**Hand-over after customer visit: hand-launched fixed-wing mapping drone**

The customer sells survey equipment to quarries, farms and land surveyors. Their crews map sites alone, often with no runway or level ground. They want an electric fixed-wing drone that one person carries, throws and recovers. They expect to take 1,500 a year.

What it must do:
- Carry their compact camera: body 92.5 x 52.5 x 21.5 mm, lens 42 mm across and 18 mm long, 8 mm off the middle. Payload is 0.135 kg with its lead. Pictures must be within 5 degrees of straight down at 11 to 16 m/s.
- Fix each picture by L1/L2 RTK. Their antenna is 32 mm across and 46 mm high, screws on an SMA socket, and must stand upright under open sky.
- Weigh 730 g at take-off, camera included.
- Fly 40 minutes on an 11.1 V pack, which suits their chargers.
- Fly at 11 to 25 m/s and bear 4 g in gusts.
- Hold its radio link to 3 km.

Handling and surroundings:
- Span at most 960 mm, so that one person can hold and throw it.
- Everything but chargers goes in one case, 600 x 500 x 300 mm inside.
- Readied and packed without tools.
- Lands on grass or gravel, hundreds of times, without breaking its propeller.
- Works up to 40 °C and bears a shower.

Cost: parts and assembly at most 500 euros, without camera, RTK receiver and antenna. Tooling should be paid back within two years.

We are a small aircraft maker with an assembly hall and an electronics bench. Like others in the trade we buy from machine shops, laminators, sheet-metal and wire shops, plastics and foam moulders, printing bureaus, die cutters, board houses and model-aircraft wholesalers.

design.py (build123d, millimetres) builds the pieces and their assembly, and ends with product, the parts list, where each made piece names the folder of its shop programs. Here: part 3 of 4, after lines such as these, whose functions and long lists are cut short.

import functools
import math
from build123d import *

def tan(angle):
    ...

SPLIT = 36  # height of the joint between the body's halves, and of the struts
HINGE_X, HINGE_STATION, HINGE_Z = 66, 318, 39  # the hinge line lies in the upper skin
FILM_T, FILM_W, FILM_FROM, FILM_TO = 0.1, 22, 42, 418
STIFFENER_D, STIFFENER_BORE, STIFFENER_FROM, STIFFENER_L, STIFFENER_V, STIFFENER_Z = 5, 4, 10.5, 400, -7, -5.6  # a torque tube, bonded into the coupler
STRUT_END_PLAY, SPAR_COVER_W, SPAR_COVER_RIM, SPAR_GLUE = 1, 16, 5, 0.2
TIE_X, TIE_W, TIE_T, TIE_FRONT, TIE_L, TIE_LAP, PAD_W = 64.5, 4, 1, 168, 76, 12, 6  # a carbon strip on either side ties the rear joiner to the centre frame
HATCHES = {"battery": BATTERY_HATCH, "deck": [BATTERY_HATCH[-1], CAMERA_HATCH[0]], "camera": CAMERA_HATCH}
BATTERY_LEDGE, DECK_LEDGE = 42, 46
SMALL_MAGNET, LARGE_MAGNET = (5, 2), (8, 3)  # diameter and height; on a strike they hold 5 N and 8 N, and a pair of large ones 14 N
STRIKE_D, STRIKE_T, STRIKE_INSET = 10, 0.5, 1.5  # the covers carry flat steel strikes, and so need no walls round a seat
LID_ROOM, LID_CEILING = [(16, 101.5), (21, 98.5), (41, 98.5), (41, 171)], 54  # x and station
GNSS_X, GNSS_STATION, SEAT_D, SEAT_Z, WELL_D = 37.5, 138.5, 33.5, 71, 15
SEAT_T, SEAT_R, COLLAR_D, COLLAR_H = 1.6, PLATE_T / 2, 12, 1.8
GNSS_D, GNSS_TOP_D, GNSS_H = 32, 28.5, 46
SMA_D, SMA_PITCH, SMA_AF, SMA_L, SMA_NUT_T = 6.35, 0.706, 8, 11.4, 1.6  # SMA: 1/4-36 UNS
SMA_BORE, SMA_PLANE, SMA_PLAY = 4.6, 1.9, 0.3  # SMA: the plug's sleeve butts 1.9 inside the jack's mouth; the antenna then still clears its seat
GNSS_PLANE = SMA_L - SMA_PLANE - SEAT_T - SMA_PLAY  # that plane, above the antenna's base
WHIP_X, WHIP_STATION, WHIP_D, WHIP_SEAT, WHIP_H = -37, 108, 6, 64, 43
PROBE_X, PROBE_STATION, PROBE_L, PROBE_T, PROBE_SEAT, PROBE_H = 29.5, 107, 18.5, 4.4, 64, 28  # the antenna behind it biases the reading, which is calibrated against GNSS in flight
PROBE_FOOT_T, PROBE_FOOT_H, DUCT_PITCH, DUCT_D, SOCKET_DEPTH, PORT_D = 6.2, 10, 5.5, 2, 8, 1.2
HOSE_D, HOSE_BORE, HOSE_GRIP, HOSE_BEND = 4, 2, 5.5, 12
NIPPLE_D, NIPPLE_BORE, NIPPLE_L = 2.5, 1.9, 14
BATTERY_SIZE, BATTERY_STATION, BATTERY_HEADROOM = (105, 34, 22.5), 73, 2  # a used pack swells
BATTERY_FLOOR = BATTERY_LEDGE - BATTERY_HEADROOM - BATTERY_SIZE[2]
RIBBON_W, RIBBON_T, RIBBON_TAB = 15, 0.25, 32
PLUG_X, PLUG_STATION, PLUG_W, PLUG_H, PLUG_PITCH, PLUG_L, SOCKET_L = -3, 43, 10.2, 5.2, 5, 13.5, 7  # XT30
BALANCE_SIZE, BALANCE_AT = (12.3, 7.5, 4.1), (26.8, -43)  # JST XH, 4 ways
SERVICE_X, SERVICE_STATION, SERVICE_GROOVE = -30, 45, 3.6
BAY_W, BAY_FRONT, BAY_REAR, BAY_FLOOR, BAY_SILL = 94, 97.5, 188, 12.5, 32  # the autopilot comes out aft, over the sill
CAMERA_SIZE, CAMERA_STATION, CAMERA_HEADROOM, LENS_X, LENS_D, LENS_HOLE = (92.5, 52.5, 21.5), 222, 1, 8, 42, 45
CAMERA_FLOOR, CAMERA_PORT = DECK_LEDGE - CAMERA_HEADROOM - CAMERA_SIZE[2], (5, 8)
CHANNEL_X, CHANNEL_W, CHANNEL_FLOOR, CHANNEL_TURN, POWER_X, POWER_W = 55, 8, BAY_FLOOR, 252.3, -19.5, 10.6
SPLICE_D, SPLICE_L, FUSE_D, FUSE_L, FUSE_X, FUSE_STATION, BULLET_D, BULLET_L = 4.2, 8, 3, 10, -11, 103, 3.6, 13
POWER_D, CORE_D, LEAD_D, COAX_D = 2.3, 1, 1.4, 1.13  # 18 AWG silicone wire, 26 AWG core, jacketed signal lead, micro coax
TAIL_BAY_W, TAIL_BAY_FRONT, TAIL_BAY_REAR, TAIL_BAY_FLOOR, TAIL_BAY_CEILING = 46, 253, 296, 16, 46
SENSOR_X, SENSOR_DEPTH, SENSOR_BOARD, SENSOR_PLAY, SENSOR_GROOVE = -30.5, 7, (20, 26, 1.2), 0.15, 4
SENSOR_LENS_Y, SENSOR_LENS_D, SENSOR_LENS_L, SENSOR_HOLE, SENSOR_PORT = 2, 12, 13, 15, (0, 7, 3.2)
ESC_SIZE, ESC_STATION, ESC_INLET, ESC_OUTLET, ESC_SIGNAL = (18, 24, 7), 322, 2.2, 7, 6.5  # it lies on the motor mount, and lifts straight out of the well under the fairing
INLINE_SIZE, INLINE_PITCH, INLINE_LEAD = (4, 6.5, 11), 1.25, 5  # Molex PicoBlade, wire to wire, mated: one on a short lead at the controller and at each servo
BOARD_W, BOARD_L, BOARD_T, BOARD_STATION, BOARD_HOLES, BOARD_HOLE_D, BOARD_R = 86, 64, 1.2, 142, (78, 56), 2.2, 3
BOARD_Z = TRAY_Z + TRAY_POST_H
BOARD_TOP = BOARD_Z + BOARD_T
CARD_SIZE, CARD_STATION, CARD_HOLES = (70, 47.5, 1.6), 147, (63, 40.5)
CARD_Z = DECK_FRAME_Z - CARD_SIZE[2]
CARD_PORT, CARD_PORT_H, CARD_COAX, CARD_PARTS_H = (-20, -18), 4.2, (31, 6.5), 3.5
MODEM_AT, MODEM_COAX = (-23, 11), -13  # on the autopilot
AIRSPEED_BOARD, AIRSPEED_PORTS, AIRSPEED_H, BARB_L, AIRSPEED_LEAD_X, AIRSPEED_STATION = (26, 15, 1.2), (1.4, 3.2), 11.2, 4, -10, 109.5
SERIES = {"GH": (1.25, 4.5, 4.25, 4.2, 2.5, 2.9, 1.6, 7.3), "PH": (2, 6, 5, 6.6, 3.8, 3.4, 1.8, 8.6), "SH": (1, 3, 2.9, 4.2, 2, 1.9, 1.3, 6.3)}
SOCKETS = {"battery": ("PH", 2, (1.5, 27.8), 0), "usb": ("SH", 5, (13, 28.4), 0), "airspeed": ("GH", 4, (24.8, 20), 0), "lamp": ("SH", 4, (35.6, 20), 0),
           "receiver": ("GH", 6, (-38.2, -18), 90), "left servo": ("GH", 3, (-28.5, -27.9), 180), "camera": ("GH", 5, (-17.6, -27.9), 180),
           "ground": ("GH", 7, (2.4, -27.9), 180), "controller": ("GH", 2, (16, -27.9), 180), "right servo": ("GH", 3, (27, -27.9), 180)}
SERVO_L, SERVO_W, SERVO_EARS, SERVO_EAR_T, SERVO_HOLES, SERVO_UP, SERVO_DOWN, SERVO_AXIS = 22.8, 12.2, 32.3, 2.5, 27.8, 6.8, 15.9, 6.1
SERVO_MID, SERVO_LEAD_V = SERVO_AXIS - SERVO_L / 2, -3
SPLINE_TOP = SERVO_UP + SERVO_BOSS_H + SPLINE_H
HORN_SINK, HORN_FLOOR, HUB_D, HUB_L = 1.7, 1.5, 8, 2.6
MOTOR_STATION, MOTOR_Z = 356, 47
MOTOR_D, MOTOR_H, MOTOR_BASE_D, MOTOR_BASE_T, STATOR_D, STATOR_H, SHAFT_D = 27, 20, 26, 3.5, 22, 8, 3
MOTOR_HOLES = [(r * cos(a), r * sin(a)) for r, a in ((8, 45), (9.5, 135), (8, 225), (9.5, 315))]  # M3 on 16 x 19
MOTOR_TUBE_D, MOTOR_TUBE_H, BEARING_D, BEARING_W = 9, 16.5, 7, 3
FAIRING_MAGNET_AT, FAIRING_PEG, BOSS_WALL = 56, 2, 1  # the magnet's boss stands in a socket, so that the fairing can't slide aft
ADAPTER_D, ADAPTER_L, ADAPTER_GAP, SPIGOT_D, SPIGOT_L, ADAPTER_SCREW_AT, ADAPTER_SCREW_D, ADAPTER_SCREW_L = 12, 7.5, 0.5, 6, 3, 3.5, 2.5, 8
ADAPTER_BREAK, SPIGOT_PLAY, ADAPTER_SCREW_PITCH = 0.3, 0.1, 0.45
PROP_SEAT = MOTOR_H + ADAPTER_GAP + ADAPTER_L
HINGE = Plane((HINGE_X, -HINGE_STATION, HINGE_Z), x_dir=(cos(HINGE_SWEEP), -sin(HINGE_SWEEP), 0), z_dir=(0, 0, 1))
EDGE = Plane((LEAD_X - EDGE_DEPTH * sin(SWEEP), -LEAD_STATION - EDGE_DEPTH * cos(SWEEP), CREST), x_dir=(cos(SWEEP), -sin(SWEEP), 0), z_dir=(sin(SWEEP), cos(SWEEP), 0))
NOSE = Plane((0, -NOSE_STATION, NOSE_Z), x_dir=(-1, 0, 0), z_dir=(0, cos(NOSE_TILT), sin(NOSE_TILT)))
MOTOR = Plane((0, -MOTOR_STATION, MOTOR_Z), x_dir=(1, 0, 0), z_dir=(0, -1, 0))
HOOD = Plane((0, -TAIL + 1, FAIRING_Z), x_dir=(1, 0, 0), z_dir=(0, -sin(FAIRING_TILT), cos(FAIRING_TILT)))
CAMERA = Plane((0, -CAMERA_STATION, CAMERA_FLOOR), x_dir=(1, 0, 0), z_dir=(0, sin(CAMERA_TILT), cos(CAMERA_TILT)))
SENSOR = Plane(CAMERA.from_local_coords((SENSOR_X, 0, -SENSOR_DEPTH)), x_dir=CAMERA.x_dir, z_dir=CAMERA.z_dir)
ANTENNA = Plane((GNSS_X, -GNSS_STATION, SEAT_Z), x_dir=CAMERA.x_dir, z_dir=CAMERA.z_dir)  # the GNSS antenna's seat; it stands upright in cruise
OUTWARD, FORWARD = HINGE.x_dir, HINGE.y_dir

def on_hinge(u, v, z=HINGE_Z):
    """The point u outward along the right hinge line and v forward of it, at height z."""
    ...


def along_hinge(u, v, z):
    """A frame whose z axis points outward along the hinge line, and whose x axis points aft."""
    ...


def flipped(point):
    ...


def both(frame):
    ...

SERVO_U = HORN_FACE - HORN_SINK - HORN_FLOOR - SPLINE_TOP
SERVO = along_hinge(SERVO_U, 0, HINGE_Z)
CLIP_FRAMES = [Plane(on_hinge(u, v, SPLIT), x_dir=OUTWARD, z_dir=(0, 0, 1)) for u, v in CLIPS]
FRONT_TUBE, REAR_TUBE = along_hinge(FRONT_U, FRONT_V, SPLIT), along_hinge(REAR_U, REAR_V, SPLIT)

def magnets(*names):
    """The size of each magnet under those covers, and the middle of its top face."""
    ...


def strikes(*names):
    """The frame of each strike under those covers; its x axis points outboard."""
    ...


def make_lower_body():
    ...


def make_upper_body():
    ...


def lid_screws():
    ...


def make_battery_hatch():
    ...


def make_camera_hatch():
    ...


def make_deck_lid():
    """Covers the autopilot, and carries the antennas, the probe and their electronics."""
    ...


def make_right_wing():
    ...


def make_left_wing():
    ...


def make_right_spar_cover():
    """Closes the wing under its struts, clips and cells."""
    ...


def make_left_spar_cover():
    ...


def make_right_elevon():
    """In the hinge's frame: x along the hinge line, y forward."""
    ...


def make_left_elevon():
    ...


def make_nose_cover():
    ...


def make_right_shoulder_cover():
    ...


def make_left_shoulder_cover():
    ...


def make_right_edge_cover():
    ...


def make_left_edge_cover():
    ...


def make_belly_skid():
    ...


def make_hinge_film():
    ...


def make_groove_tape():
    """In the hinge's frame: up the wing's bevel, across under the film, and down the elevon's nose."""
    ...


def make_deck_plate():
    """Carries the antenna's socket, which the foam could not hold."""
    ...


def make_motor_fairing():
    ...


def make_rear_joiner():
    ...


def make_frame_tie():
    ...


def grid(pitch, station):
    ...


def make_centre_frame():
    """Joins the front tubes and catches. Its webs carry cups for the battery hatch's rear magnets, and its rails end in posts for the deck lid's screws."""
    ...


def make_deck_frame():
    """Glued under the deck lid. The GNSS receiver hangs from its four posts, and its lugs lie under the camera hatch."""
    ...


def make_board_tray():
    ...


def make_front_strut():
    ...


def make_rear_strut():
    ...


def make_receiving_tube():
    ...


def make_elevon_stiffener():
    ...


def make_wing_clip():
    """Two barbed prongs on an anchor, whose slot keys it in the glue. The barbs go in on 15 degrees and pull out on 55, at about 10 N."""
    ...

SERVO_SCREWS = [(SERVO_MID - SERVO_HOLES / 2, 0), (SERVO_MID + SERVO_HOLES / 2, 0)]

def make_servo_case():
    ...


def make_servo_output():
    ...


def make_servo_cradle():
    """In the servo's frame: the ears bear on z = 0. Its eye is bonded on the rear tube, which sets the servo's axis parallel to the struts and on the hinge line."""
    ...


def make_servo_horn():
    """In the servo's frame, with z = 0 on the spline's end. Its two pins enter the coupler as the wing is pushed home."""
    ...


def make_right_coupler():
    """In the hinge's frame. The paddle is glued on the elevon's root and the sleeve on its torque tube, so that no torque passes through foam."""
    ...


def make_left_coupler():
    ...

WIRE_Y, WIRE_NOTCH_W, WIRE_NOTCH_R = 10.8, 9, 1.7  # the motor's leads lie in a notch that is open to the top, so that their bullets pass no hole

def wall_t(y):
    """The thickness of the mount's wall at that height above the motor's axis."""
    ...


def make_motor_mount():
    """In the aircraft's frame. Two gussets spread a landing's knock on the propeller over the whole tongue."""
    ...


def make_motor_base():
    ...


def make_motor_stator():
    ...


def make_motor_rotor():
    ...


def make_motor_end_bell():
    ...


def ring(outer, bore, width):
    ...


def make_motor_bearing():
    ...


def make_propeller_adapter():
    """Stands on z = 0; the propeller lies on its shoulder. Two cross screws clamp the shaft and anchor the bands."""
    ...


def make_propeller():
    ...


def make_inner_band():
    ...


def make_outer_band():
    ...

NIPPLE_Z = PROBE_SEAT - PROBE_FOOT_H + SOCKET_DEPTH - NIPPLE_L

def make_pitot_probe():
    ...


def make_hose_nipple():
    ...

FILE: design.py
def hose(way):
    """Hangs from a port of the airspeed sensor to the probe's front (1) or rear (-1) nipple; rain that gets in gathers in the loop."""
    low = Vector(-way * AIRSPEED_PORTS[0], way * AIRSPEED_PORTS[1] - AIRSPEED_STATION, LID_CEILING - AIRSPEED_H + BARB_L)
    high = Vector(PROBE_X, way * DUCT_PITCH - PROBE_STATION, NIPPLE_Z + HOSE_GRIP)
    under = LID_CEILING - AIRSPEED_H - HOSE_BEND - 0.5
    with BuildPart() as part:
        with BuildLine() as path:
            FilletPolyline(low, (low.X, low.Y, under), (high.X, high.Y, under), high, radius=HOSE_BEND)
        with BuildSketch(Plane(low)):
            Circle(HOSE_D / 2)
            Circle(HOSE_BORE / 2, mode=Mode.SUBTRACT)
        sweep(path=path.wire())
    return part.part


def make_pitot_hose():
    return hose(1)


def make_static_hose():
    return hose(-1)


def make_airspeed_sensor():
    ports, body = [(way * AIRSPEED_PORTS[0], way * AIRSPEED_PORTS[1]) for way in (1, -1)], AIRSPEED_BOARD[2] + 4
    with BuildPart() as sensor:
        Box(*AIRSPEED_BOARD, align=(Align.CENTER, Align.CENTER, Align.MIN))
        Box(8, 12.4, body, align=(Align.CENTER, Align.CENTER, Align.MIN))
        with BuildSketch(Plane.XY.offset(body)):
            with Locations(*ports):
                Circle(1.5)
        extrude(amount=AIRSPEED_H - BARB_L - body)
        with BuildSketch(Plane.XY.offset(AIRSPEED_H - BARB_L)):
            with Locations(*ports):
                Circle(NIPPLE_D / 2)
                Circle(0.4, mode=Mode.SUBTRACT)
        extrude(amount=BARB_L)
    return sensor.part


def make_status_lamp():
    with BuildPart() as lamp:
        Cylinder(1.5, 4.2, align=(Align.CENTER, Align.CENTER, Align.MIN))
        fillet(lamp.edges().sort_by(Axis.Z)[-1], 1.4)
        Cylinder(1.9, 1, align=(Align.CENTER, Align.CENTER, Align.MAX))
        Box(3, 0.5, 4, align=(Align.CENTER, Align.CENTER, Align.MAX))
    return lamp.part


def make_data_antenna():
    """z = 0 is the top of its collar."""
    with BuildPart() as whip:
        with BuildSketch(Plane.XZ):
            with BuildLine():
                Polyline((0, WHIP_H), (0, LID_CEILING - WHIP_SEAT - 2), (WHIP_D / 2, LID_CEILING - WHIP_SEAT - 2), (WHIP_D / 2, -1.5), (WHIP_D / 2 + 1.5, -1.5),
                         (WHIP_D / 2 + 1.5, 0), (WHIP_D / 2 + 0.4, 1.5), (WHIP_D / 2 - 0.4, WHIP_H - 6))
                ThreePointArc((WHIP_D / 2 - 0.4, WHIP_H - 6), (3.3, WHIP_H - 2.4), (0, WHIP_H))
            make_face()
        revolve(axis=Axis.Z)
    return whip.part


def make_gnss_antenna():
    sleeve, floor = (SMA_BORE - 0.05) / 2, GNSS_PLANE + SMA_PLANE + SMA_PLAY
    with BuildPart() as antenna:
        with BuildSketch(Plane.XZ) as section:
            Polygon((6, 0), (GNSS_D / 2, 0), (GNSS_D / 2, 8), (GNSS_D / 2 - 0.8, 9), (GNSS_TOP_D / 2, GNSS_H), (0, GNSS_H), (0, GNSS_PLANE), (sleeve, GNSS_PLANE), (sleeve, floor),
                    (SMA_D / 2, floor), (SMA_D / 2, SMA_NUT_T + 0.6), (6, SMA_NUT_T + 0.6), align=None)
            fillet(section.vertices().group_by(Axis.Y)[-1].sort_by(Axis.X)[-1], 3)
        revolve(axis=Axis.Z)
    return antenna.part


def make_antenna_socket():
    """SMA bulkhead jack; its flange bears on z = 0 from below."""
    with BuildPart() as socket:
        with BuildSketch():
            RegularPolygon(SMA_AF / 2, 6, major_radius=False)
        extrude(amount=-2)
        Cylinder(SMA_D / 2, SMA_L, align=(Align.CENTER, Align.CENTER, Align.MIN))
        Cylinder(2, 8, align=(Align.CENTER, Align.CENTER, Align.MAX))
        with Locations((0, 0, SMA_L)):
            Hole(SMA_BORE / 2, SMA_PLANE)
    return socket.part


def make_socket_nut():
    with BuildPart() as nut:
        with BuildSketch():
            RegularPolygon(SMA_AF / 2, 6, major_radius=False)
            Circle(SMA_D / 2, mode=Mode.SUBTRACT)
        extrude(amount=SMA_NUT_T)
    return nut.part


def make_autopilot_board():
    with BuildPart() as board:
        with BuildSketch():
            RectangleRounded(BOARD_W, BOARD_L, BOARD_R)
            with GridLocations(*BOARD_HOLES, 2, 2):
                Circle(BOARD_HOLE_D / 2, mode=Mode.SUBTRACT)
        extrude(amount=BOARD_T)
    return board.part


def header(series, ways):
    pitch, beyond, deep, high, plug_beyond, plug_t, plug_low, _ = SERIES[series]
    with BuildPart() as shell:
        Box((ways - 1) * pitch + beyond, deep, high, align=(Align.CENTER, Align.CENTER, Align.MIN))
        with Locations((0, 0, plug_low)):
            Box((ways - 1) * pitch + plug_beyond, plug_t, high, align=(Align.CENTER, Align.CENTER, Align.MIN), mode=Mode.SUBTRACT)
    return shell.part


def plug(series, ways):
    """As it sits in its header, with z = 0 on the board; its sprung contacts grip the pins."""
    pitch, _, _, high, beyond, thick, low, top = SERIES[series]
    with BuildPart() as housing:
        with Locations((0, 0, low)):
            Box((ways - 1) * pitch + beyond, thick + 0.04, top - low, align=(Align.CENTER, Align.CENTER, Align.MIN))
        with Locations((0, -thick / 2, high + 0.3)):
            Box(pitch + 1.2, 1.2, top - high - 0.3, align=(Align.CENTER, Align.MAX, Align.MIN))  # latch
    return housing.part


def make_ph2_header():
    return header("PH", 2)


def make_ph2_plug():
    return plug("PH", 2)


def make_gh2_header():
    return header("GH", 2)


def make_gh2_plug():
    return plug("GH", 2)


def make_gh3_header():
    return header("GH", 3)


def make_gh3_plug():
    return plug("GH", 3)


def make_gh4_header():
    return header("GH", 4)


def make_gh4_plug():
    return plug("GH", 4)


def make_gh5_header():
    return header("GH", 5)


def make_gh5_plug():
    return plug("GH", 5)


def make_gh6_header():
    return header("GH", 6)


def make_gh6_plug():
    return plug("GH", 6)


def make_gh7_header():
    return header("GH", 7)


def make_gh7_plug():
    return plug("GH", 7)


def make_sh4_header():
    return header("SH", 4)


def make_sh4_plug():
    return plug("SH", 4)


def make_sh5_header():
    return header("SH", 5)


def make_sh5_plug():
    return plug("SH", 5)


def header_places(series, ways):
    return [Location((x, y - BOARD_STATION, BOARD_TOP), (0, 0, turn)) for kind, count, (x, y), turn in SOCKETS.values() if (kind, count) == (series, ways)]


def make_radio_modem():
    with BuildPart() as modem:
        Box(33.8, 22, 0.8, align=(Align.CENTER, Align.CENTER, Align.MIN))
        with Locations((3, 0, 0.8)):
            Box(23, 18, 2.2, align=(Align.CENTER, Align.CENTER, Align.MIN))  # shield
        with Locations((MODEM_COAX, 0, 0.8)):
            Cylinder(1.3, 1.8, align=(Align.CENTER, Align.CENTER, Align.MIN))  # U.FL
    return modem.part


def make_gnss_receiver():
    with BuildPart() as card:
        with BuildSketch():
            RectangleRounded(*CARD_SIZE[:2], 2)
            with GridLocations(*CARD_HOLES, 2, 2):
                Circle(BOARD_HOLE_D / 2, mode=Mode.SUBTRACT)
        extrude(amount=CARD_SIZE[2])
        with BuildSketch(Plane.XY.offset(CARD_SIZE[2])):
            with GridLocations(26, 1, 2, 1):
                RectangleRounded(24, 40, 1)  # shields
            with Locations(CARD_COAX):
                Circle(2)  # MMCX
        extrude(amount=CARD_PARTS_H)
        with Locations(CARD_PORT):
            Box(10.8, 4.2, CARD_PORT_H, align=(Align.CENTER, Align.CENTER, Align.MAX))  # JST GH
    return card.part


def make_ground_sensor():
    with BuildPart() as sensor:
        with BuildSketch():
            RectangleRounded(*SENSOR_BOARD[:2], 1.5)
        extrude(amount=SENSOR_BOARD[2])
        with Locations((0, SENSOR_LENS_Y, -SENSOR_LENS_L)):
            Cylinder(SENSOR_LENS_D / 2, SENSOR_LENS_L, align=(Align.CENTER, Align.CENTER, Align.MIN))
            Cylinder(SENSOR_LENS_D / 2 - 2, 2, mode=Mode.SUBTRACT)
        with Locations(SENSOR_PORT):
            Box(10.8, 7, 4, align=(Align.CENTER, Align.MAX, Align.CENTER))  # JST GH, side entry, with its plug
    return sensor.part


def block(size, radius):
    with BuildPart() as part:
        Box(*size, align=(Align.CENTER, Align.CENTER, Align.MIN))
        fillet(part.edges(), radius)
    return part.part


def make_motor_controller():
    with BuildPart() as controller:
        add(block(ESC_SIZE, 1.5))
        with Locations(Location((0, 4.5 - ESC_SIZE[1] / 2, ESC_SIZE[2] + 1), (0, 90, 0))):
            Cylinder(3.15, 12)  # bulk capacitor
    return controller.part


def make_battery():
    return block(BATTERY_SIZE, 3)


def make_battery_ribbon():
    """A loop round the pack; its ends are sewn together into a tab that lies forward."""
    with BuildPart() as ribbon:
        with BuildSketch(Plane.YZ):
            with Locations((0, BATTERY_SIZE[2] / 2)):
                RectangleRounded(BATTERY_SIZE[1] + 2 * RIBBON_T, BATTERY_SIZE[2] + 2 * RIBBON_T, 3 + RIBBON_T)
                RectangleRounded(*BATTERY_SIZE[1:], 3, mode=Mode.SUBTRACT)
            top = BATTERY_SIZE[2] + RIBBON_T
            Polygon((0, top), (2, top), (RIBBON_TAB, top + 0.8), (RIBBON_TAB, top + 0.8 + 2 * RIBBON_T), (0, top + 2 * RIBBON_T), align=None)
        extrude(amount=RIBBON_W / 2, both=True)
    return ribbon.part


def make_balance_plug():
    return block(BALANCE_SIZE, 0.3)


def make_power_splice():
    return ring(SPLICE_D, POWER_D, SPLICE_L)


def make_feed_fuse():
    with BuildPart() as fuse:
        Cylinder(FUSE_D / 2, FUSE_L, align=(Align.CENTER, Align.CENTER, Align.MIN))
        fillet(fuse.edges().filter_by(GeomType.CIRCLE), 0.6)
    return fuse.part


def make_bullet_pair():
    return ring(BULLET_D, POWER_D, BULLET_L)


def make_inline_plug_pair():
    """Its leads run along z, side by side along y."""
    with BuildPart() as pair:
        Box(*INLINE_SIZE, align=(Align.CENTER, Align.CENTER, Align.MIN))
        fillet(pair.edges().filter_by(Axis.Z), 0.5)
        with GridLocations(1, INLINE_PITCH, 1, 3):
            Hole(CORE_D / 2)
    return pair.part


def inline_places():
    """Behind the right and the left servo, and ahead of the motor controller."""
    servo = along_hinge(SERVO_U - SERVO_DOWN - INLINE_LEAD - INLINE_SIZE[2], SERVO_LEAD_V, HINGE_Z)
    return [*both(servo), Plane((ESC_SIGNAL, ESC_SIZE[1] / 2 - ESC_STATION + INLINE_LEAD, SPLIT + ESC_SIZE[2] / 2), x_dir=(1, 0, 0), z_dir=(0, 1, 0)).location]


def phase_corners(way):
    """Where the left (-1), middle (0) or right (1) phase wire leaves the controller, and where it turns into the mount's notch."""
    return (Vector(way * ESC_OUTLET, -ESC_STATION - ESC_SIZE[1] / 2 - 4.2, SPLIT + ESC_SIZE[2] / 2), Vector(way * BULLET_D, 6.5 - MOTOR_STATION, MOTOR_Z + WIRE_Y))


def bullet_places():
    phases = [Plane((low + high) / 2, z_dir=high - low).offset(-BULLET_L / 2) for low, high in map(phase_corners, (-1, 0, 1))]
    return phases + [Plane((way * ESC_INLET, ESC_SIZE[1] / 2 - ESC_STATION + 4, SPLIT + ESC_SIZE[2] / 2), z_dir=(0, 1, 0)) for way in (1, -1)]


def make_power_plug():
    """XT30 on the aircraft; its shroud opens toward +x."""
    with BuildPart() as plug:
        Box(PLUG_L, PLUG_W, PLUG_H, align=(Align.MAX, Align.CENTER, Align.MIN))
        with Locations((0, 0, PLUG_H / 2)):
            Box(6, PLUG_W - 1.4, PLUG_H - 1.4, align=(Align.MAX, Align.CENTER, Align.CENTER), mode=Mode.SUBTRACT)
    return plug.part


def make_battery_plug():
    with BuildPart() as plug:
        Box(SOCKET_L, PLUG_W, PLUG_H, align=(Align.MIN, Align.CENTER, Align.MIN))
        with Locations((0, 0, PLUG_H / 2)):
            Box(5.8, PLUG_W - 1.4, PLUG_H - 1.36, align=(Align.MAX, Align.CENTER, Align.CENTER))
    return plug.part


def make_service_socket():
    with BuildPart() as socket:
        Box(7, 12, 13, align=(Align.CENTER, Align.CENTER, Align.MIN))
        with Locations((0, 0, 13)):
            Box(1.9, 7, 9, mode=Mode.SUBTRACT)  # USB Micro-B
    return socket.part


def make_camera():
    with BuildPart() as camera:
        add(block(CAMERA_SIZE, 3))
        with Locations((LENS_X, 0, 0)):
            for d, length in ((LENS_D, 4), (LENS_D - 7, 11), (LENS_D - 13, 18)):
                Cylinder(d / 2, length, align=(Align.CENTER, Align.CENTER, Align.MAX))
        with Locations((LENS_X, 0, -18)):
            Cylinder(8, 2, mode=Mode.SUBTRACT)
        with Locations((LENS_X, 0, CAMERA_SIZE[2])):
            Box(58, 42, 0.8, mode=Mode.SUBTRACT)  # screen
        with Locations((-33, -5, CAMERA_SIZE[2])):
            Cylinder(8, 0.8, mode=Mode.SUBTRACT)  # control wheel
        with Locations((-CAMERA_SIZE[0] / 2, *CAMERA_PORT)):
            Box(11, 6.9, 1.8, mode=Mode.SUBTRACT)  # Multi/Micro USB terminal: a Micro-B shell with ten more contacts for remote control
    return camera.part


def make_camera_plug():
    with BuildPart() as plug:
        Box(8, 12, 7, align=(Align.MAX, Align.CENTER, Align.CENTER))
        fillet(plug.edges().filter_by(Axis.X), 1.5)
        Box(5.4, 6.9, 1.84, align=(Align.MIN, Align.CENTER, Align.CENTER))  # its latches press on the port
    return plug.part


# ======== Standard parts
def screw(d, length, head_d, head_h, socket=0.0):
    with BuildPart() as part:
        Cylinder(head_d / 2, head_h, align=(Align.CENTER, Align.CENTER, Align.MIN))
        fillet(part.edges().sort_by(Axis.Z)[-1], 0.25 if socket else 0.45 * head_h)
        Cylinder(d / 2, length, align=(Align.CENTER, Align.CENTER, Align.MAX))
        chamfer(part.edges().sort_by(Axis.Z)[0], 0.12 * d)
        with BuildSketch(Plane.XY.offset(head_h)):
            if socket:
                RegularPolygon(socket / 2, 6, major_radius=False)
            else:
                Rectangle(d, d / 4)
                Rectangle(d / 4, d)
        extrude(amount=-0.55 * head_h, mode=Mode.SUBTRACT)
    return part.part


def make_board_screw():
    return screw(2, 6, 3.8, 1.66)


def make_servo_screw():
    return screw(2, 8, 3.8, 1.66)


def make_coupler_screw():
    return screw(2, 5, 4, 1.6)


def make_motor_screw():
    return screw(3, 6, 5.5, 3, 2.5)


def make_adapter_screw():
    return screw(ADAPTER_SCREW_D, ADAPTER_SCREW_L, 4.5, 2.5, 2)


def disc(d, height):
    with BuildPart() as part:
        Cylinder(d / 2, height, align=(Align.CENTER, Align.CENTER, Align.MIN))
    return part.part


def make_small_magnet():
    return disc(*SMALL_MAGNET)


def make_large_magnet():
    return disc(*LARGE_MAGNET)


def make_magnet_strike():
    return disc(STRIKE_D, STRIKE_T)


if __name__ == "__main__":
    lower_body, upper_body, battery_hatch, camera_hatch = make_lower_body(), make_upper_body(), make_battery_hatch(), make_camera_hatch()
    right_wing, right_elevon, film, tape, stiffener = make_right_wing(), make_right_elevon(), make_hinge_film(), make_groove_tape(), make_elevon_stiffener()
    tube, front_strut, rear_strut, clip, tie = make_receiving_tube(), make_front_strut(), make_rear_strut(), make_wing_clip(), make_frame_tie()
    servo_case, servo_output, cradle, horn, bearing = make_servo_case(), make_servo_output(), make_servo_cradle(), make_servo_horn(), make_motor_bearing()
    small_magnet, large_magnet, nipple, splice, bullets = make_small_magnet(), make_large_magnet(), make_hose_nipple(), make_power_splice(), make_bullet_pair()
    strike, inline = make_magnet_strike(), make_inline_plug_pair()
    gh3_header, gh3_plug = make_gh3_header(), make_gh3_plug()
    board_screw, servo_screw, coupler_screw, motor_screw, adapter_screw = make_board_screw(), make_servo_screw(), make_coupler_screw(), make_motor_screw(), make_adapter_screw()
    (hinge_r, hinge_l), (edge_r, edge_l), motor = both(HINGE), both(EDGE), MOTOR.location
    stiffener_frame = along_hinge(STIFFENER_FROM, STIFFENER_V, HINGE_Z + STIFFENER_Z)
    adapter = motor * Pos(0, 0, MOTOR_H + ADAPTER_GAP)
    prop_seat = motor * Pos(0, 0, PROP_SEAT)
    plugs = Location((PLUG_X, -PLUG_STATION, BATTERY_FLOOR), (0, 0, 180))
    assembly = Compound(children=[
        lower_body,  # Lower body-1
        upper_body,  # Upper body-1
        battery_hatch,  # Battery hatch-1
        make_deck_lid(),  # Deck lid-1
        camera_hatch,  # Camera hatch-1
        *[Pos(x, y, z - size[1]) * large_magnet for size, (x, y, z) in magnets(*HATCHES) if size == LARGE_MAGNET],  # Large magnet
        *[HOOD.location * Pos(0, FAIRING_MAGNET_AT, -FAIRING_PEG - drop) * large_magnet for drop in (LARGE_MAGNET[1], 0)],  # Large magnet
        *[Pos(x, y, z - size[1]) * small_magnet for size, (x, y, z) in magnets(*HATCHES) if size == SMALL_MAGNET],  # Small magnet
        *[frame.location * strike for frame in strikes(*HATCHES)],  # Magnet strike
        NOSE.location * make_nose_cover(),  # Nose cover-1
        edge_r * make_right_shoulder_cover(),  # Right shoulder cover-1
        edge_l * make_left_shoulder_cover(),  # Left shoulder cover-1
        make_belly_skid(),  # Belly skid-1
        make_deck_plate(),  # Deck plate-1
        HOOD.location * make_motor_fairing(),  # Motor fairing-1
        right_wing,  # Right wing-1
        make_left_wing(),  # Left wing-1
        make_right_spar_cover(),  # Right spar cover-1
        make_left_spar_cover(),  # Left spar cover-1
        edge_r * make_right_edge_cover(),  # Right edge cover-1
        edge_l * make_left_edge_cover(),  # Left edge cover-1
        hinge_r * right_elevon,  # Right elevon-1
        hinge_l * make_left_elevon(),  # Left elevon-1
        *[place * film for place in both(HINGE)],  # Hinge film
        hinge_r * tape,  # Groove tape-1
        hinge_l * Pos(FILM_FROM + FILM_TO, 0, 0) * Rot(0, 0, 180) * tape,  # Groove tape-2
        *[place * stiffener for place in both(stiffener_frame)],  # Elevon stiffener
        *[place * front_strut for place in both(FRONT_TUBE.offset(STRUT_END_PLAY))],  # Front strut
        *[place * rear_strut for place in both(REAR_TUBE.offset(STRUT_END_PLAY))],  # Rear strut
        *[place * tube for frame in (FRONT_TUBE, REAR_TUBE) for place in both(frame)],  # Receiving tube
        *[place * clip for frame in CLIP_FRAMES for place in both(frame)],  # Wing clip
        make_centre_frame(),  # Centre frame-1
        make_rear_joiner(),  # Rear joiner-1
        *[Pos(way * TIE_X, -TIE_FRONT, SPLIT) * tie for way in (1, -1)],  # Frame tie
        *[place * cradle for place in both(SERVO)],  # Servo cradle
        *[place * servo_case for place in both(SERVO)],  # Servo case
        *[place * servo_output for place in both(SERVO)],  # Servo output
        *[place * Pos(x, y, SERVO_EAR_T) * servo_screw for place in both(SERVO) for x, y in SERVO_SCREWS],  # Servo screw
        hinge_r * make_right_coupler(),  # Right coupler-1
        hinge_l * make_left_coupler(),  # Left coupler-1
        *[place * Pos(0, 0, SPLINE_TOP) * horn for place in both(SERVO)],  # Servo horn
        *[place * Pos(0, 0, SPLINE_TOP + HORN_FLOOR) * coupler_screw for place in both(SERVO)],  # Coupler screw
        make_motor_mount(),  # Motor mount-1
        motor * make_motor_base(),  # Motor base-1
        motor * make_motor_stator(),  # Motor stator-1
        motor * make_motor_rotor(),  # Motor rotor-1
        motor * make_motor_end_bell(),  # Motor end bell-1
        *[motor * Pos(0, 0, z) * bearing for z in (0, MOTOR_TUBE_H - BEARING_W)],  # Motor bearing
        *[motor * Location((x, y, -wall_t(y)), (180, 0, 0)) * motor_screw for x, y in MOTOR_HOLES],  # Motor screw, thread lock
        adapter * make_propeller_adapter(),  # Propeller adapter-1
        *[adapter * Location((0, way * (SHAFT_D / 2 + ADAPTER_SCREW_L), ADAPTER_SCREW_AT), (-90 * way, 0, 0)) * adapter_screw for way in (1, -1)],  # Adapter screw, thread lock
        prop_seat * make_propeller(),  # Propeller-1
        prop_seat * make_inner_band(),  # Inner band-1
        prop_seat * make_outer_band(),  # Outer band-1
        make_board_tray(),  # Board tray-1
        Pos(0, -BOARD_STATION, BOARD_Z) * make_autopilot_board(),  # Autopilot board-1
        *[Pos(x, y, BOARD_TOP) * board_screw for x, y in grid(BOARD_HOLES, BOARD_STATION)],  # Board screw
        Pos(MODEM_AT[0], MODEM_AT[1] - BOARD_STATION, BOARD_TOP) * make_radio_modem(),  # Radio modem-1
        header_places("PH", 2)[0] * make_ph2_header(),  # PH2 header-1
        header_places("PH", 2)[0] * make_ph2_plug(),  # PH2 plug-1
        header_places("GH", 2)[0] * make_gh2_header(),  # GH2 header-1
        header_places("GH", 2)[0] * make_gh2_plug(),  # GH2 plug-1
        *[place * gh3_header for place in header_places("GH", 3)],  # GH3 header
        *[place * gh3_plug for place in header_places("GH", 3)],  # GH3 plug
        header_places("GH", 4)[0] * make_gh4_header(),  # GH4 header-1
        header_places("GH", 4)[0] * make_gh4_plug(),  # GH4 plug-1
        header_places("GH", 5)[0] * make_gh5_header(),  # GH5 header-1
        header_places("GH", 5)[0] * make_gh5_plug(),  # GH5 plug-1
        header_places("GH", 6)[0] * make_gh6_header(),  # GH6 header-1
        header_places("GH", 6)[0] * make_gh6_plug(),  # GH6 plug-1
        header_places("GH", 7)[0] * make_gh7_header(),  # GH7 header-1
        header_places("GH", 7)[0] * make_gh7_plug(),  # GH7 plug-1
        header_places("SH", 4)[0] * make_sh4_header(),  # SH4 header-1
        header_places("SH", 4)[0] * make_sh4_plug(),  # SH4 plug-1
        header_places("SH", 5)[0] * make_sh5_header(),  # SH5 header-1
        header_places("SH", 5)[0] * make_sh5_plug(),  # SH5 plug-1
        make_deck_frame(),  # Deck frame-1
        Location((0, -AIRSPEED_STATION, LID_CEILING), (0, 180, 0)) * make_airspeed_sensor(),  # Airspeed sensor-1
        Pos(0, -CARD_STATION, CARD_Z) * make_gnss_receiver(),  # GNSS receiver-1
        *[Location((x, y, CARD_Z), (180, 0, 0)) * board_screw for x, y in grid(CARD_HOLES, CARD_STATION)],  # Board screw
        *[Pos(x, y, DECK_LEDGE) * board_screw for x, y in lid_screws()],  # Board screw
        SENSOR.location * make_ground_sensor(),  # Ground sensor-1
        Pos(0, -ESC_STATION, SPLIT) * make_motor_controller(),  # Motor controller-1
        *[place.location * bullets for place in bullet_places()],  # Bullet pair
        *[place * inline for place in inline_places()],  # Inline plug pair
        Pos(PROBE_X, -PROBE_STATION, PROBE_SEAT) * make_pitot_probe(),  # Pitot probe-1
        Pos(PROBE_X, -PROBE_STATION, PROBE_SEAT - PROBE_FOOT_H) * make_status_lamp(),  # Status lamp-1

        *[Pos(PROBE_X, way * DUCT_PITCH - PROBE_STATION, NIPPLE_Z) * nipple for way in (1, -1)],  # Hose nipple
        make_pitot_hose(),  # Pitot hose-1
        make_static_hose(),  # Static hose-1
        Pos(WHIP_X, -WHIP_STATION, WHIP_SEAT) * make_data_antenna(),  # Data antenna-1
        ANTENNA.offset(-SEAT_T).location * make_antenna_socket(),  # Antenna socket-1
        ANTENNA.location * make_socket_nut(),  # Socket nut-1
        ANTENNA.offset(SMA_PLAY).location * make_gnss_antenna(),  # GNSS antenna-1
        Pos(0, -BATTERY_STATION, BATTERY_FLOOR) * make_battery(),  # Battery-1
        Pos(0, -BATTERY_STATION, BATTERY_FLOOR) * make_battery_ribbon(),  # Battery ribbon-1
        Pos(*BALANCE_AT, BATTERY_FLOOR) * make_balance_plug(),  # Balance plug-1
        *[Location((POWER_X + way * PLUG_PITCH / 2, -BAY_FRONT, CHANNEL_FLOOR + SPLICE_D / 2), (-90, 0, 0)) * splice for way in (1, -1)],  # Power splice
        Location((FUSE_X, -FUSE_STATION, BAY_FLOOR + FUSE_D / 2), (0, 90, 0)) * make_feed_fuse(),  # Feed fuse-1
        plugs * make_power_plug(),  # Power plug-1
        plugs * make_battery_plug(),  # Battery plug-1
        Pos(SERVICE_X, -SERVICE_STATION, BATTERY_FLOOR) * make_service_socket(),  # Service socket-1
        CAMERA.location * make_camera(),  # Camera-1
        CAMERA.location * Pos(-CAMERA_SIZE[0] / 2, *CAMERA_PORT) * make_camera_plug(),  # Camera plug-1
    ])


# ======== Product
def made(folder, material, finish):
    return {"folder": folder, "material": material, "finish": finish}


def bought(name, material, finish, grams, **more):
    return {"bought": name, "material": material, "finish": finish, "grams": grams, **more}


def thread(male, d, pitch, start, end):
    return {"male": male, "d": d, "pitch": pitch, "from": list(start), "to": list(end)}


def copies(name, *numbers):
    return [f"{name}-{n}" for n in numbers]


def put(names, way=None, travel=40, **more):
    return {"put": names if isinstance(names, list) else [names], **({"from": list(way), "travel": travel} if way else {}), **more}


def wire(d, finish, *corners):
    """A cable on the airframe: straight between the corners, and bent round them on a good three diameters."""
    spots = [Vector(p) for p in corners]
    ways = [(b - a).normalized() for a, b in zip(spots, spots[1:])]
    through = [(spots[0], ways[0])]
    for corner, before, after in zip(spots[1:], ways, ways[1:]):
        back = 3.2 * d * tan(before.get_angle(after) / 2)
        through += [(corner - before * back, before), (corner + after * back, after)]
    through.append((spots[-1], ways[-1]))
    return {"d": d, "finish": finish, "through": [["airframe", [round(c, 2) for c in p], [round(c, 3) for c in w]] for p, w in through]}


def plugged(finish, *corners):
    """A core of the harness, and the short one of a servo or the controller, which meet in an inline plug at the last corner but one."""
    return [wire(CORE_D, finish, *corners[:-1]), wire(CORE_D, finish, *corners[-2:])]


def from_plug(name, height, aside=0.0):
    """The first two corners of a lead that rises from one of the autopilot's plugs."""
    series, _, (x, y), _ = SOCKETS[name]
    return [(x + aside, y - BOARD_STATION, BOARD_TOP + SERIES[series][-1]), (x + aside, y - BOARD_STATION, height)]


def to_plug(name, height, aside=0.0):
    return from_plug(name, height, aside)[::-1]


RED, BLACK_LEAD, GREY, BROWN, ORANGE = "red rubber", "black rubber", "grey rubber", "#5a3418 rubber", "orange rubber"
PHASES = {-1: "blue rubber", 0: "yellow rubber", 1: RED}
LOOP_FRONT, LOOP_REAR = -271, -291  # y of the turns of the loops of slack in the tail bay
RUN, REAR_RUN, CHANNEL_RUN = BOARD_TOP + 11.9, BOARD_TOP + 12.8, 26  # heights of the signal leads above the autopilot, above its rear row of plugs, and in the channels


def power_leads():
    """From the pack through the XT30 and the splices to the controller and the motor, and the autopilot's fused feed."""
    pin, groove, low, esc = BATTERY_FLOOR + PLUG_H / 2, CHANNEL_FLOOR + SPLICE_D / 2, CHANNEL_FLOOR + 1.4, SPLIT + ESC_SIZE[2] / 2
    pack, esc_front, esc_rear = BATTERY_SIZE[1] / 2 - BATTERY_STATION, ESC_SIZE[1] / 2 - ESC_STATION, -ESC_SIZE[1] / 2 - ESC_STATION
    loop, live, dead, slack = pin + 15.5, PLUG_X - SOCKET_L, PLUG_X + PLUG_L, TAIL_BAY_FLOOR + 3
    leads = [wire(2, GREY, (BALANCE_AT[0] + 4, pack, BATTERY_FLOOR + 3.5), (BALANCE_AT[0] + 4, BALANCE_AT[1] - BALANCE_SIZE[1] / 2, BATTERY_FLOOR + 2))]
    for way, colour in ((-1, RED), (1, BLACK_LEAD)):  # both plugs lie on loops of slack and are lifted out to be joined; a third loop lets the controller's bullets come up with it
        y, x, side = way * PLUG_PITCH / 2 - PLUG_STATION, POWER_X - way * PLUG_PITCH / 2, -CHANNEL_X - way * 1.4
        ahead, behind, wall, turn = 3 - PLUG_STATION + 1.5 * way, -7 - PLUG_STATION + 1.5 * way, 3.8 - TAIL_BAY_W / 2 - way * 1.3, LOOP_REAR - way * 1.3
        leads += [wire(POWER_D, colour, (24 + 2 * way, pack, loop - 1), (24 + 2 * way, ahead, loop), (live - 8, ahead, loop), (live - 8, y, pin), (live, y, pin)),
                  wire(POWER_D, colour, (dead, y, pin), (dead + 8, y, pin), (dead + 8, behind, loop), (x, behind, loop), (x, behind, groove), (x, -BAY_FRONT - 3, groove),
                       (x, -BAY_FRONT - 12, low), (x, 1.2 * way - BAY_REAR + 20, low), (side, way - BAY_REAR - 3, low), (side, -CHANNEL_TURN - way * 1.4, low + 2),
                       (wall, -CHANNEL_TURN - 1 - way * 1.4, slack), (wall, turn, slack), (way * ESC_INLET, turn, slack), (way * ESC_INLET, LOOP_FRONT, slack + 2),
                       (way * ESC_INLET, LOOP_FRONT, esc), (way * ESC_INLET, esc_front, esc))]
    plus, minus, fuse = POWER_X + PLUG_PITCH / 2 + 1.65, POWER_X - PLUG_PITCH / 2, BAY_FLOOR + FUSE_D / 2
    leads += [wire(CORE_D, RED, (plus, -BAY_FRONT, groove), (plus, -FUSE_STATION, fuse), (FUSE_X, -FUSE_STATION, fuse)),
              wire(CORE_D, RED, (FUSE_X + FUSE_L, -FUSE_STATION, fuse), (FUSE_X + FUSE_L + 7, -FUSE_STATION, fuse), (-8, -FUSE_STATION - 3, RUN), *to_plug("battery", RUN, -1)),
              wire(CORE_D, BLACK_LEAD, (minus, -BAY_FRONT, groove + 1.65), (minus, -FUSE_STATION, groove + 1.65), (minus, -FUSE_STATION - 8, RUN + 1.4), *to_plug("battery", RUN + 1.4, 1))]
    for way, colour in PHASES.items():
        (low, high), x = phase_corners(way), way * (POWER_D + 0.05)
        leads.append(wire(POWER_D, colour, (low.X, esc_rear, esc), low, high, (x, -MOTOR_STATION - 1, high.Z), (x, -MOTOR_STATION - MOTOR_BASE_T - 1.5, MOTOR_Z + 9.6)))
    return leads


def signal_leads():
    """From the autopilot to what lies in the body. Loops of 50 let each servo and the controller be drawn out with its plug, and the ground sensor be lifted from its seat."""
    fore, esc, esc_front, u = -BAY_REAR, SPLIT + ESC_SIZE[2] / 2, ESC_SIZE[1] / 2 - ESC_STATION, SERVO_U - SERVO_DOWN
    lanes, turn, pigtail = [TAIL_BAY_W / 2 - 1.5 - 6.5 * k for k in range(3)], -CHANNEL_TURN - 2, INLINE_LEAD + INLINE_SIZE[2] / 2
    route = [(CHANNEL_X + 2, fore, CHANNEL_RUN), (CHANNEL_X + 2, turn, CHANNEL_RUN), (lanes[0], turn, CHANNEL_RUN), (lanes[0], LOOP_REAR, CHANNEL_RUN), (lanes[1], LOOP_REAR, CHANNEL_RUN),
             (lanes[1], LOOP_FRONT + 2, SPLIT - 3), (lanes[2], LOOP_FRONT + 2, SPLIT - 3), on_hinge(u - 29.4, SERVO_LEAD_V), on_hinge(u - pigtail, SERVO_LEAD_V), on_hinge(u, SERVO_LEAD_V)]
    leads = []
    for way, name in ((1, "right servo"), (-1, "left servo")):
        for k, colour in zip((way, 0, -way), (ORANGE, RED, BROWN)):
            leads += plugged(colour, *from_plug(name, REAR_RUN - 1.2 * k, 1.25 * k * way), *[(way * x, y, z - INLINE_PITCH * k) for x, y, z in route])
    for way, colour in ((-1, ORANGE), (1, BLACK_LEAD)):
        z, x, low, bend, pin = CHANNEL_RUN - 4 + way * 0.55, ESC_SIGNAL - 1.2, TAIL_BAY_FLOOR + 3 + way * 0.55, LOOP_FRONT - way * INLINE_PITCH, esc - way * INLINE_PITCH
        leads += plugged(colour, *from_plug("controller", RUN + way * 0.55, -way * SERIES["GH"][0] / 2), (CHANNEL_X, fore - 3.5, z), (CHANNEL_X, -CHANNEL_TURN, z), (lanes[0] - 1, -CHANNEL_TURN - 1, z),
                         (lanes[0] - 1, LOOP_REAR - 2, low), (x, LOOP_REAR - 2, low), (x, bend, low), (x, bend, pin), *[(ESC_SIGNAL, y, pin) for y in (LOOP_REAR, esc_front + pigtail, esc_front)])
    low, port, sill, plug_x = CHANNEL_FLOOR + 1.4, SENSOR.from_local_coords(SENSOR_PORT), 4 - BAY_REAR, SOCKETS["ground"][2][0]
    usb = CAMERA.from_local_coords((-CAMERA_SIZE[0] / 2 - 6, CAMERA_PORT[0] - 6, CAMERA_PORT[1]))
    return leads + [
        wire(LEAD_D, BLACK_LEAD, (SERVICE_X, -SERVICE_STATION, BATTERY_FLOOR), (SERVICE_X, -SERVICE_STATION - 1, low - 0.6), (SERVICE_X, -BAY_FRONT - 7, low), (SERVICE_X, -BAY_FRONT - 7, RUN),
             (SERVICE_X, -BAY_FRONT - 26, RUN), (SOCKETS["usb"][2][0], -BAY_FRONT - 26, RUN), *to_plug("usb", RUN)),
        wire(LEAD_D, GREY, *from_plug("ground", REAR_RUN), (plug_x, sill + 4, REAR_RUN), (plug_x, sill + 4, port.Z), (plug_x + 19, sill + 5, port.Z),
             (plug_x + 19, sill - 1, port.Z + 8), (SENSOR_X, sill, port.Z - 1), port),
        wire(LEAD_D, BLACK_LEAD, *from_plug("camera", REAR_RUN), (2 - CHANNEL_X, fore - 4, CHANNEL_RUN - 2), (2 - CHANNEL_X, 10 - CHANNEL_TURN, usb.Z - 7), (2 - CHANNEL_X, 12 - CHANNEL_TURN, usb.Z + 2.5), usb)]


def lid_leads():
    """Those from the deck lid lie in loops, so that the lid can be tipped aside to plug them in."""
    lamp, card_top, under = PROBE_SEAT - PROBE_FOOT_H - 4, CARD_Z + CARD_SIZE[2] + CARD_PARTS_H, CARD_Z - CARD_PORT_H
    card, coax, modem = (CARD_PORT[0], CARD_PORT[1] - CARD_STATION), (CARD_COAX[0], CARD_COAX[1] - CARD_STATION), (MODEM_AT[0] + MODEM_COAX, MODEM_AT[1] - BOARD_STATION)
    probe, wall = -PROBE_STATION, BAY_W / 2 - 5
    return [
        wire(LEAD_D, GREY, (*card, under), (*card, under - 5), (25, card[1], under - 5), (25, card[1] + 10, under - 5), (-20, card[1] + 10, under - 6), *to_plug("receiver", under - 6)),
        wire(LEAD_D, GREY, (PROBE_X, probe, lamp), (PROBE_X, probe, lamp - 7), (wall, probe, lamp - 7), (wall, probe - 11, lamp - 7), (-15, probe - 11, lamp - 7), (-15, probe - 15, RUN + 4),
             *to_plug("lamp", RUN + 4)),
        wire(LEAD_D, GREY, (AIRSPEED_LEAD_X, probe, LID_CEILING - AIRSPEED_BOARD[2]), (AIRSPEED_LEAD_X, probe, lamp - 5), (-26, probe, lamp - 6), (-26, probe - 19, RUN + 5), (10, probe - 19, RUN),
             *to_plug("airspeed", RUN)),
        wire(COAX_D, BLACK_LEAD, (*coax, card_top), (*coax, card_top + 3.8), (12, -149, card_top + 3.8), (12, -131, card_top + 4), ANTENNA.from_local_coords((0, 0, LID_CEILING - 1.5 - SEAT_Z)),
             ANTENNA.from_local_coords((0, 0, -SEAT_T - 8))),
        wire(COAX_D, BLACK_LEAD, (WHIP_X, -WHIP_STATION, LID_CEILING - 2), (WHIP_X, -WHIP_STATION, RUN + 12), (-wall, modem[1], RUN + 11), (-wall, modem[1], RUN + 3.5), (-wall, -FUSE_STATION, RUN + 3.5),
             (-wall, -FUSE_STATION, RUN - 4), (*modem, RUN - 4), (*modem, BOARD_TOP + 2.6))]

if __name__ == "__main__":
    YELLOW, BLACK = "#f7df0c plastic", "black plastic"
    EPP = "#2b2b2d plastic"
    UP, DOWN, AFT, AHEAD = (0, 0, 1), (0, 0, -1), (0, -1, 0), (0, 1, 0)
    SIDES = [("Right", 1, OUTWARD, FORWARD), ("Left", 2, flipped(OUTWARD), flipped(FORWARD))]
    MOTOR_UNIT = "brushless outrunner motor 2208, 1400 KV, 160 W, 11.1 V, sensorless, shaft 3"
    SERVO_UNIT = "hobby servo micro 13 g, metal gears 270:1, potentiometer, 5 V, 0.18 N m"
    MOTOR_FIXED, MOTOR_TURNING = ["Motor base-1", "Motor stator-1", *copies("Motor bearing", 1, 2)], ["Motor rotor-1", "Motor end bell-1"]
    STRIKES = {"Battery hatch-1": copies("Magnet strike", 1, 2, 3, 4), "Deck lid-1": copies("Magnet strike", 5, 6), "Camera hatch-1": copies("Magnet strike", 7, 8, 9, 10)}
    BODY_MAGNETS, CUP_MAGNETS, FAIRING_MAGNET = [*copies("Large magnet", 1, 2, 3), *copies("Small magnet", 1, 2, 5, 6, 7, 8)], copies("Small magnet", 3, 4), "Large magnet-4"
    TIES, CRADLES = copies("Frame tie", 1, 2), copies("Servo cradle", 1, 2)
    CONNECTORS = [(series, ways, len(header_places(series, ways))) for series, ways in sorted({socket[:2] for socket in SOCKETS.values()})]
    HEADERS, PLUGS = ([f"{series}{ways} {half}-{n + 1}" for series, ways, count in CONNECTORS for n in range(count)] for half in ("header", "plug"))
    HOSES, NIPPLES, SPLICES = ["Pitot hose-1", "Static hose-1"], copies("Hose nipple", 1, 2), copies("Power splice", 1, 2)
    pieces = {
        "Lower body": made("lower_body", "foam", EPP),
        "Upper body": made("upper_body", "foam", EPP),
        "Battery hatch": made("battery_hatch", "foam", EPP),
        "Camera hatch": made("camera_hatch", "foam", EPP),
        "Deck lid": made("deck_lid", "foam", EPP),
        "Right wing": made("right_wing", "foam", EPP),
        "Left wing": made("left_wing", "foam", EPP),
        "Right spar cover": made("right_spar_cover", "foam", EPP),
        "Left spar cover": made("left_spar_cover", "foam", EPP),
        "Right elevon": made("right_elevon", "foam", EPP),
        "Left elevon": made("left_elevon", "foam", EPP),
        "Nose cover": made("nose_cover", "PC", YELLOW),
        "Right shoulder cover": made("right_shoulder_cover", "PC", YELLOW),
        "Left shoulder cover": made("left_shoulder_cover", "PC", YELLOW),
        "Right edge cover": made("right_edge_cover", "PC", YELLOW),
        "Left edge cover": made("left_edge_cover", "PC", YELLOW),
        "Belly skid": made("belly_skid", "PC", BLACK),
        "Hinge film": {**made("hinge_film", "PET", EPP), "flexible": True},
        "Deck plate": made("deck_plate", "ASA", YELLOW),
        "Motor fairing": made("motor_fairing", "ASA", YELLOW),
        "Right coupler": made("right_coupler", "PC", YELLOW),
        "Left coupler": made("left_coupler", "PC", YELLOW),
        "Servo horn": made("servo_horn", "PC", YELLOW),
        "Deck frame": made("deck_frame", "PA6-GF30", BLACK),
        "Centre frame": made("centre_frame", "PA6-GF30", BLACK),
        "Rear joiner": made("rear_joiner", "PA6-GF30", BLACK),
        "Motor mount": made("motor_mount", "PA6-GF30", BLACK),
        "Servo cradle": made("servo_cradle", "PA6", "white plastic"),
        "Wing clip": made("wing_clip", "PA6", "white plastic"),
        "Board tray": made("board_tray", "ABS", "grey plastic"),
        "Pitot probe": made("pitot_probe", "PC", "clear"),
        "Propeller adapter": {**made("propeller_adapter", "aluminium 6061-T6", "aluminium"),
                              "threads": [thread(False, ADAPTER_SCREW_D, ADAPTER_SCREW_PITCH, (0, way * ADAPTER_D / 2, ADAPTER_SCREW_AT), (0, way * SHAFT_D / 2, ADAPTER_SCREW_AT)) for way in (1, -1)]},
        "Autopilot board": made("autopilot_board", "FR4", "green"),
        "Front strut": bought("carbon tube 6 x 4 x 300", "carbon fibre", "black", 7.3),
        "Rear strut": bought("carbon tube 6 x 4 x 380", "carbon fibre", "black", 9.3),
        "Receiving tube": bought("carbon tube 8 x 6.1 x 50", "carbon fibre", "black", 1.6),
        "Frame tie": bought("carbon strip 4 x 1 x 76", "carbon fibre", "black", 0.5),
        # G J is 0.6 N m2, so the servo's rated torque twists the elevon by 0.8 degrees on average
        "Elevon stiffener": bought("carbon tube 5 x 4 x 400, roll-wrapped at +-45 degrees", "carbon fibre", "black", 4.4),
        "Groove tape": bought("self-adhesive nylon cloth tape 16 x 0.15, 376 long", "fabric", "black fabric", 0.7),
        "Servo case": bought(SERVO_UNIT, "pa6, glass-filled", "#23408e plastic", 12.7),
        "Servo output": bought(SERVO_UNIT, "brass", "brass", 0.7, threads=[thread(False, 2, 0.4, (0, 0, SPLINE_TOP), (0, 0, SPLINE_TOP - 4.5))]),
        "Motor base": bought(MOTOR_UNIT, "aluminium 7075", "black anodised", 4.6, threads=[thread(False, 3, 0.5, (x, y, 0), (x, y, MOTOR_BASE_T)) for x, y in MOTOR_HOLES]),
        "Motor stator": bought(MOTOR_UNIT, "copper on silicon steel", "copper", 16),
        "Motor rotor": bought(MOTOR_UNIT, "steel and magnets", "#f7df0c paint", 11),
        "Motor end bell": bought(MOTOR_UNIT, "aluminium and steel", "black anodised", 4.6),
        "Motor bearing": bought(MOTOR_UNIT, "steel", "steel", 0.4),
        "Propeller": bought("two-blade pusher propeller 7 x 5 inch, bore 6", "pa6, glass-filled", "grey plastic", 5.5),
        "Inner band": bought("rubber band, cord 1.5 on a bore of 14", "rubber EPDM", "grey rubber", 0.2),
        "Outer band": bought("rubber band, cord 1.5 on a bore of 14", "rubber EPDM", "grey rubber", 0.2),
        "Motor controller": bought("brushless speed controller 20 A, 3S, reversible", "FR4 in shrink sleeve", "#c0281e plastic", 10),
        "Battery": bought("lithium polymer battery 3S 11.1 V 2.15 Ah, 24 Wh, 20 C, with protection and thermistor", "lithium polymer", "grey plastic", 160),
        "Power plug": bought("XT30 plug, male, 30 A peak", "pa6", "#e8b010 plastic", 1),
        "Battery plug": bought("XT30 plug, female, 30 A peak", "pa6", "#e8b010 plastic", 1),
        "Battery ribbon": bought("polyester ribbon 15 x 0.25, sewn into a loop", "fabric", "black fabric", 0.5),
        "Balance plug": bought("JST XH plug, 4 ways, on the pack's balance lead", "pa6", "white plastic", 0.3),
        "Power splice": bought("crimp splice for 16 AWG in adhesive shrink sleeve", "copper in polyolefin", BLACK, 0.5),
        "Feed fuse": bought("axial fuse 3 A, 125 V, fast, in shrink sleeve", "ceramic", "#2f7d32 plastic", 0.3),
        "Bullet pair": bought("bullet connector pair 2 mm, 25 A, in shrink sleeve", "brass in polyolefin", BLACK, 0.4),
        "Inline plug pair": bought("Molex PicoBlade plug and receptacle, wire to wire, 3 ways, keyed, 1 A", "pa6", "white plastic", 0.3),
        **{f"{series}{ways} header": bought(f"JST {series} header, {ways} ways, top entry, surface mount", "pa6", "white plastic", 0.1 + 0.03 * ways) for series, ways, _ in CONNECTORS},
        **{f"{series}{ways} plug": bought(f"JST {series} plug, {ways} ways, keyed", "pa6", "white plastic", 0.03 * ways) for series, ways, _ in CONNECTORS},
        "Service socket": bought("USB Micro-B socket, overmoulded on its lead", "PVC", BLACK, 1.5),
        "Camera": bought("compact camera 18.2 MP with its own cell and card, remote power, focus and shutter on its Multi terminal", "ABS", "silver paint", 122),
        "Camera plug": bought("angled Multi terminal plug, 15 contacts, of the camera lead", "PVC", BLACK, 1.5),
        "GNSS receiver": bought("GNSS receiver card L1/L2 RTK, 5 V 0.7 W", "FR4", "#1d5a8a plastic", 27),
        "GNSS antenna": bought("GNSS helix antenna L1/L2, SMA male", "ASA", BLACK, 24, threads=[thread(False, SMA_D, SMA_PITCH, (0, 0, SMA_NUT_T + 0.6), (0, 0, GNSS_PLANE + SMA_PLANE + SMA_PLAY))]),
        "Antenna socket": bought("SMA bulkhead jack 50 ohm, 1/4-36", "brass", "gold", 2.5, threads=[thread(True, SMA_D, SMA_PITCH, (0, 0, 0), (0, 0, SMA_L))]),
        "Socket nut": bought("SMA panel nut 1/4-36", "brass", "gold", 0.3, threads=[thread(False, SMA_D, SMA_PITCH, (0, 0, 0), (0, 0, SMA_NUT_T))]),
        "Data antenna": bought("whip antenna 2.4 GHz with U.FL lead", "TPU", BLACK, 3),
        "Radio modem": bought("radio modem module 2.4 GHz, 3.3 V 0.4 W, U.FL", "FR4", "tin", 3),
        "Airspeed sensor": bought("airspeed module, differential pressure sensor MS5525DSO, I2C, 3.3 V", "FR4", BLACK, 1.8),
        "Ground sensor": bought("optical ground sensor module with lens, 3.3 V 0.1 W", "FR4", BLACK, 4),
        "Status lamp": bought("RGB LED 3 mm, common cathode, 20 mA", "epoxy", "clear", 0.2),
        "Hose nipple": bought("brass tube 2.5 x 1.9 x 14, ends rounded", "brass", "brass", 0.25),
        "Pitot hose": bought("silicone hose 4 x 2", "silicone", "white rubber", 0.8, tube=HOSE_D),
        "Static hose": bought("silicone hose 4 x 2", "silicone", "white rubber", 0.8, tube=HOSE_D),
        "Large magnet": {"bought": "MAGNET 8x3"},
        "Small magnet": {"bought": "MAGNET 5x2"},
        "Magnet strike": bought("self-adhesive steel disc 10 x 0.5, zinc plated, counterpart for magnets", "steel", "zinc steel", 0.3),
        "Servo screw": {"bought": "TAPPING 2x8"},
        "Board screw": {"bought": "TAPPING 2x6"},
        "Coupler screw": {"bought": "ISO7045 M2x5"},
        "Motor screw, thread lock": {"bought": "ISO4762 M3x6"},
        "Adapter screw, thread lock": {"bought": "ISO4762 M2.5x8"},
    }

    joins = [
        # foam is primed and takes polyurethane glue, and its face is melted smooth where film or tape lies; carbon and mouldings are roughened and take epoxy
        *[[name, "Lower body-1", "glue"] for name in ("Upper body-1", "Belly skid-1", "Nose cover-1", "Right shoulder cover-1", "Left shoulder cover-1", "Board tray-1",
                                                      "Motor mount-1", "Centre frame-1", "Rear joiner-1", "Service socket-1", "Feed fuse-1", *SPLICES, *CRADLES)],
        *[[name, "Upper body-1", "glue"] for name in ("Motor mount-1", "Centre frame-1", "Rear joiner-1", *BODY_MAGNETS)],
        *[[name, "Deck lid-1", "glue"] for name in ("Deck plate-1", "Deck frame-1", "Pitot probe-1", "Data antenna-1", "Airspeed sensor-1")],
        *[[name, "Centre frame-1", "glue"] for name in (*CUP_MAGNETS, *TIES)],
        *[[name, "Rear joiner-1", "glue"] for name in (*TIES, *CRADLES)],
        *[[name, f"Receiving tube-{n}", "glue"] for name, n in zip(CRADLES, (3, 4))],
        *[[name, cover, "glue"] for cover, names in STRIKES.items() for name in names],
        [FAIRING_MAGNET, "Motor fairing-1", "glue"],
        *[[*pair, "magnet"] for pair in zip(copies("Large magnet", 1, 2, 3), (*STRIKES["Deck lid-1"], FAIRING_MAGNET))],
        ["Motor controller-1", "Motor mount-1", "glue"], ["Ground sensor-1", "Lower body-1", "glue"],  # both on peelable tape
        ["Battery ribbon-1", "Battery-1", "glue"],
        # battery and camera are shut in their bays by the hatches, and the plugs hang on their leads
        *[[name, "Lower body-1", "rests"] for name in ("Battery-1", "Camera-1", "Power plug-1", "Balance plug-1")],
        *[[f"Receiving tube-{n}", "Centre frame-1" if n < 3 else "Rear joiner-1", "glue"] for n in (1, 2, 3, 4)],
        *[[f"Wing clip-{n}", "Centre frame-1" if n < 3 else "Rear joiner-1", "snap"] for n in (1, 2, 3, 4)],
        *[[name, "Autopilot board-1", "solder"] for name in ("Radio modem-1", *HEADERS)],
        *[[name, end, "press"] for name, nipple_name in zip(HOSES, NIPPLES) for end in ("Airspeed sensor-1", nipple_name)],
        *[[name, "Pitot probe-1", "glue"] for name in ("Status lamp-1", *NIPPLES)],
        # plugs that hold by their sprung contacts and are pulled by hand
        *[[*pair, "press"] for pair in (("Battery plug-1", "Power plug-1"), ("Camera plug-1", "Camera-1"), *zip(PLUGS, HEADERS))],
        *[[name, "Propeller-1", "tie"] for name in ("Inner band-1", "Outer band-1")],  # closed bands, stretched over the hub and hooked under the adapter's screws
    ]
    order = [put("Lower body-1"), put("Belly skid-1", DOWN, 10)]
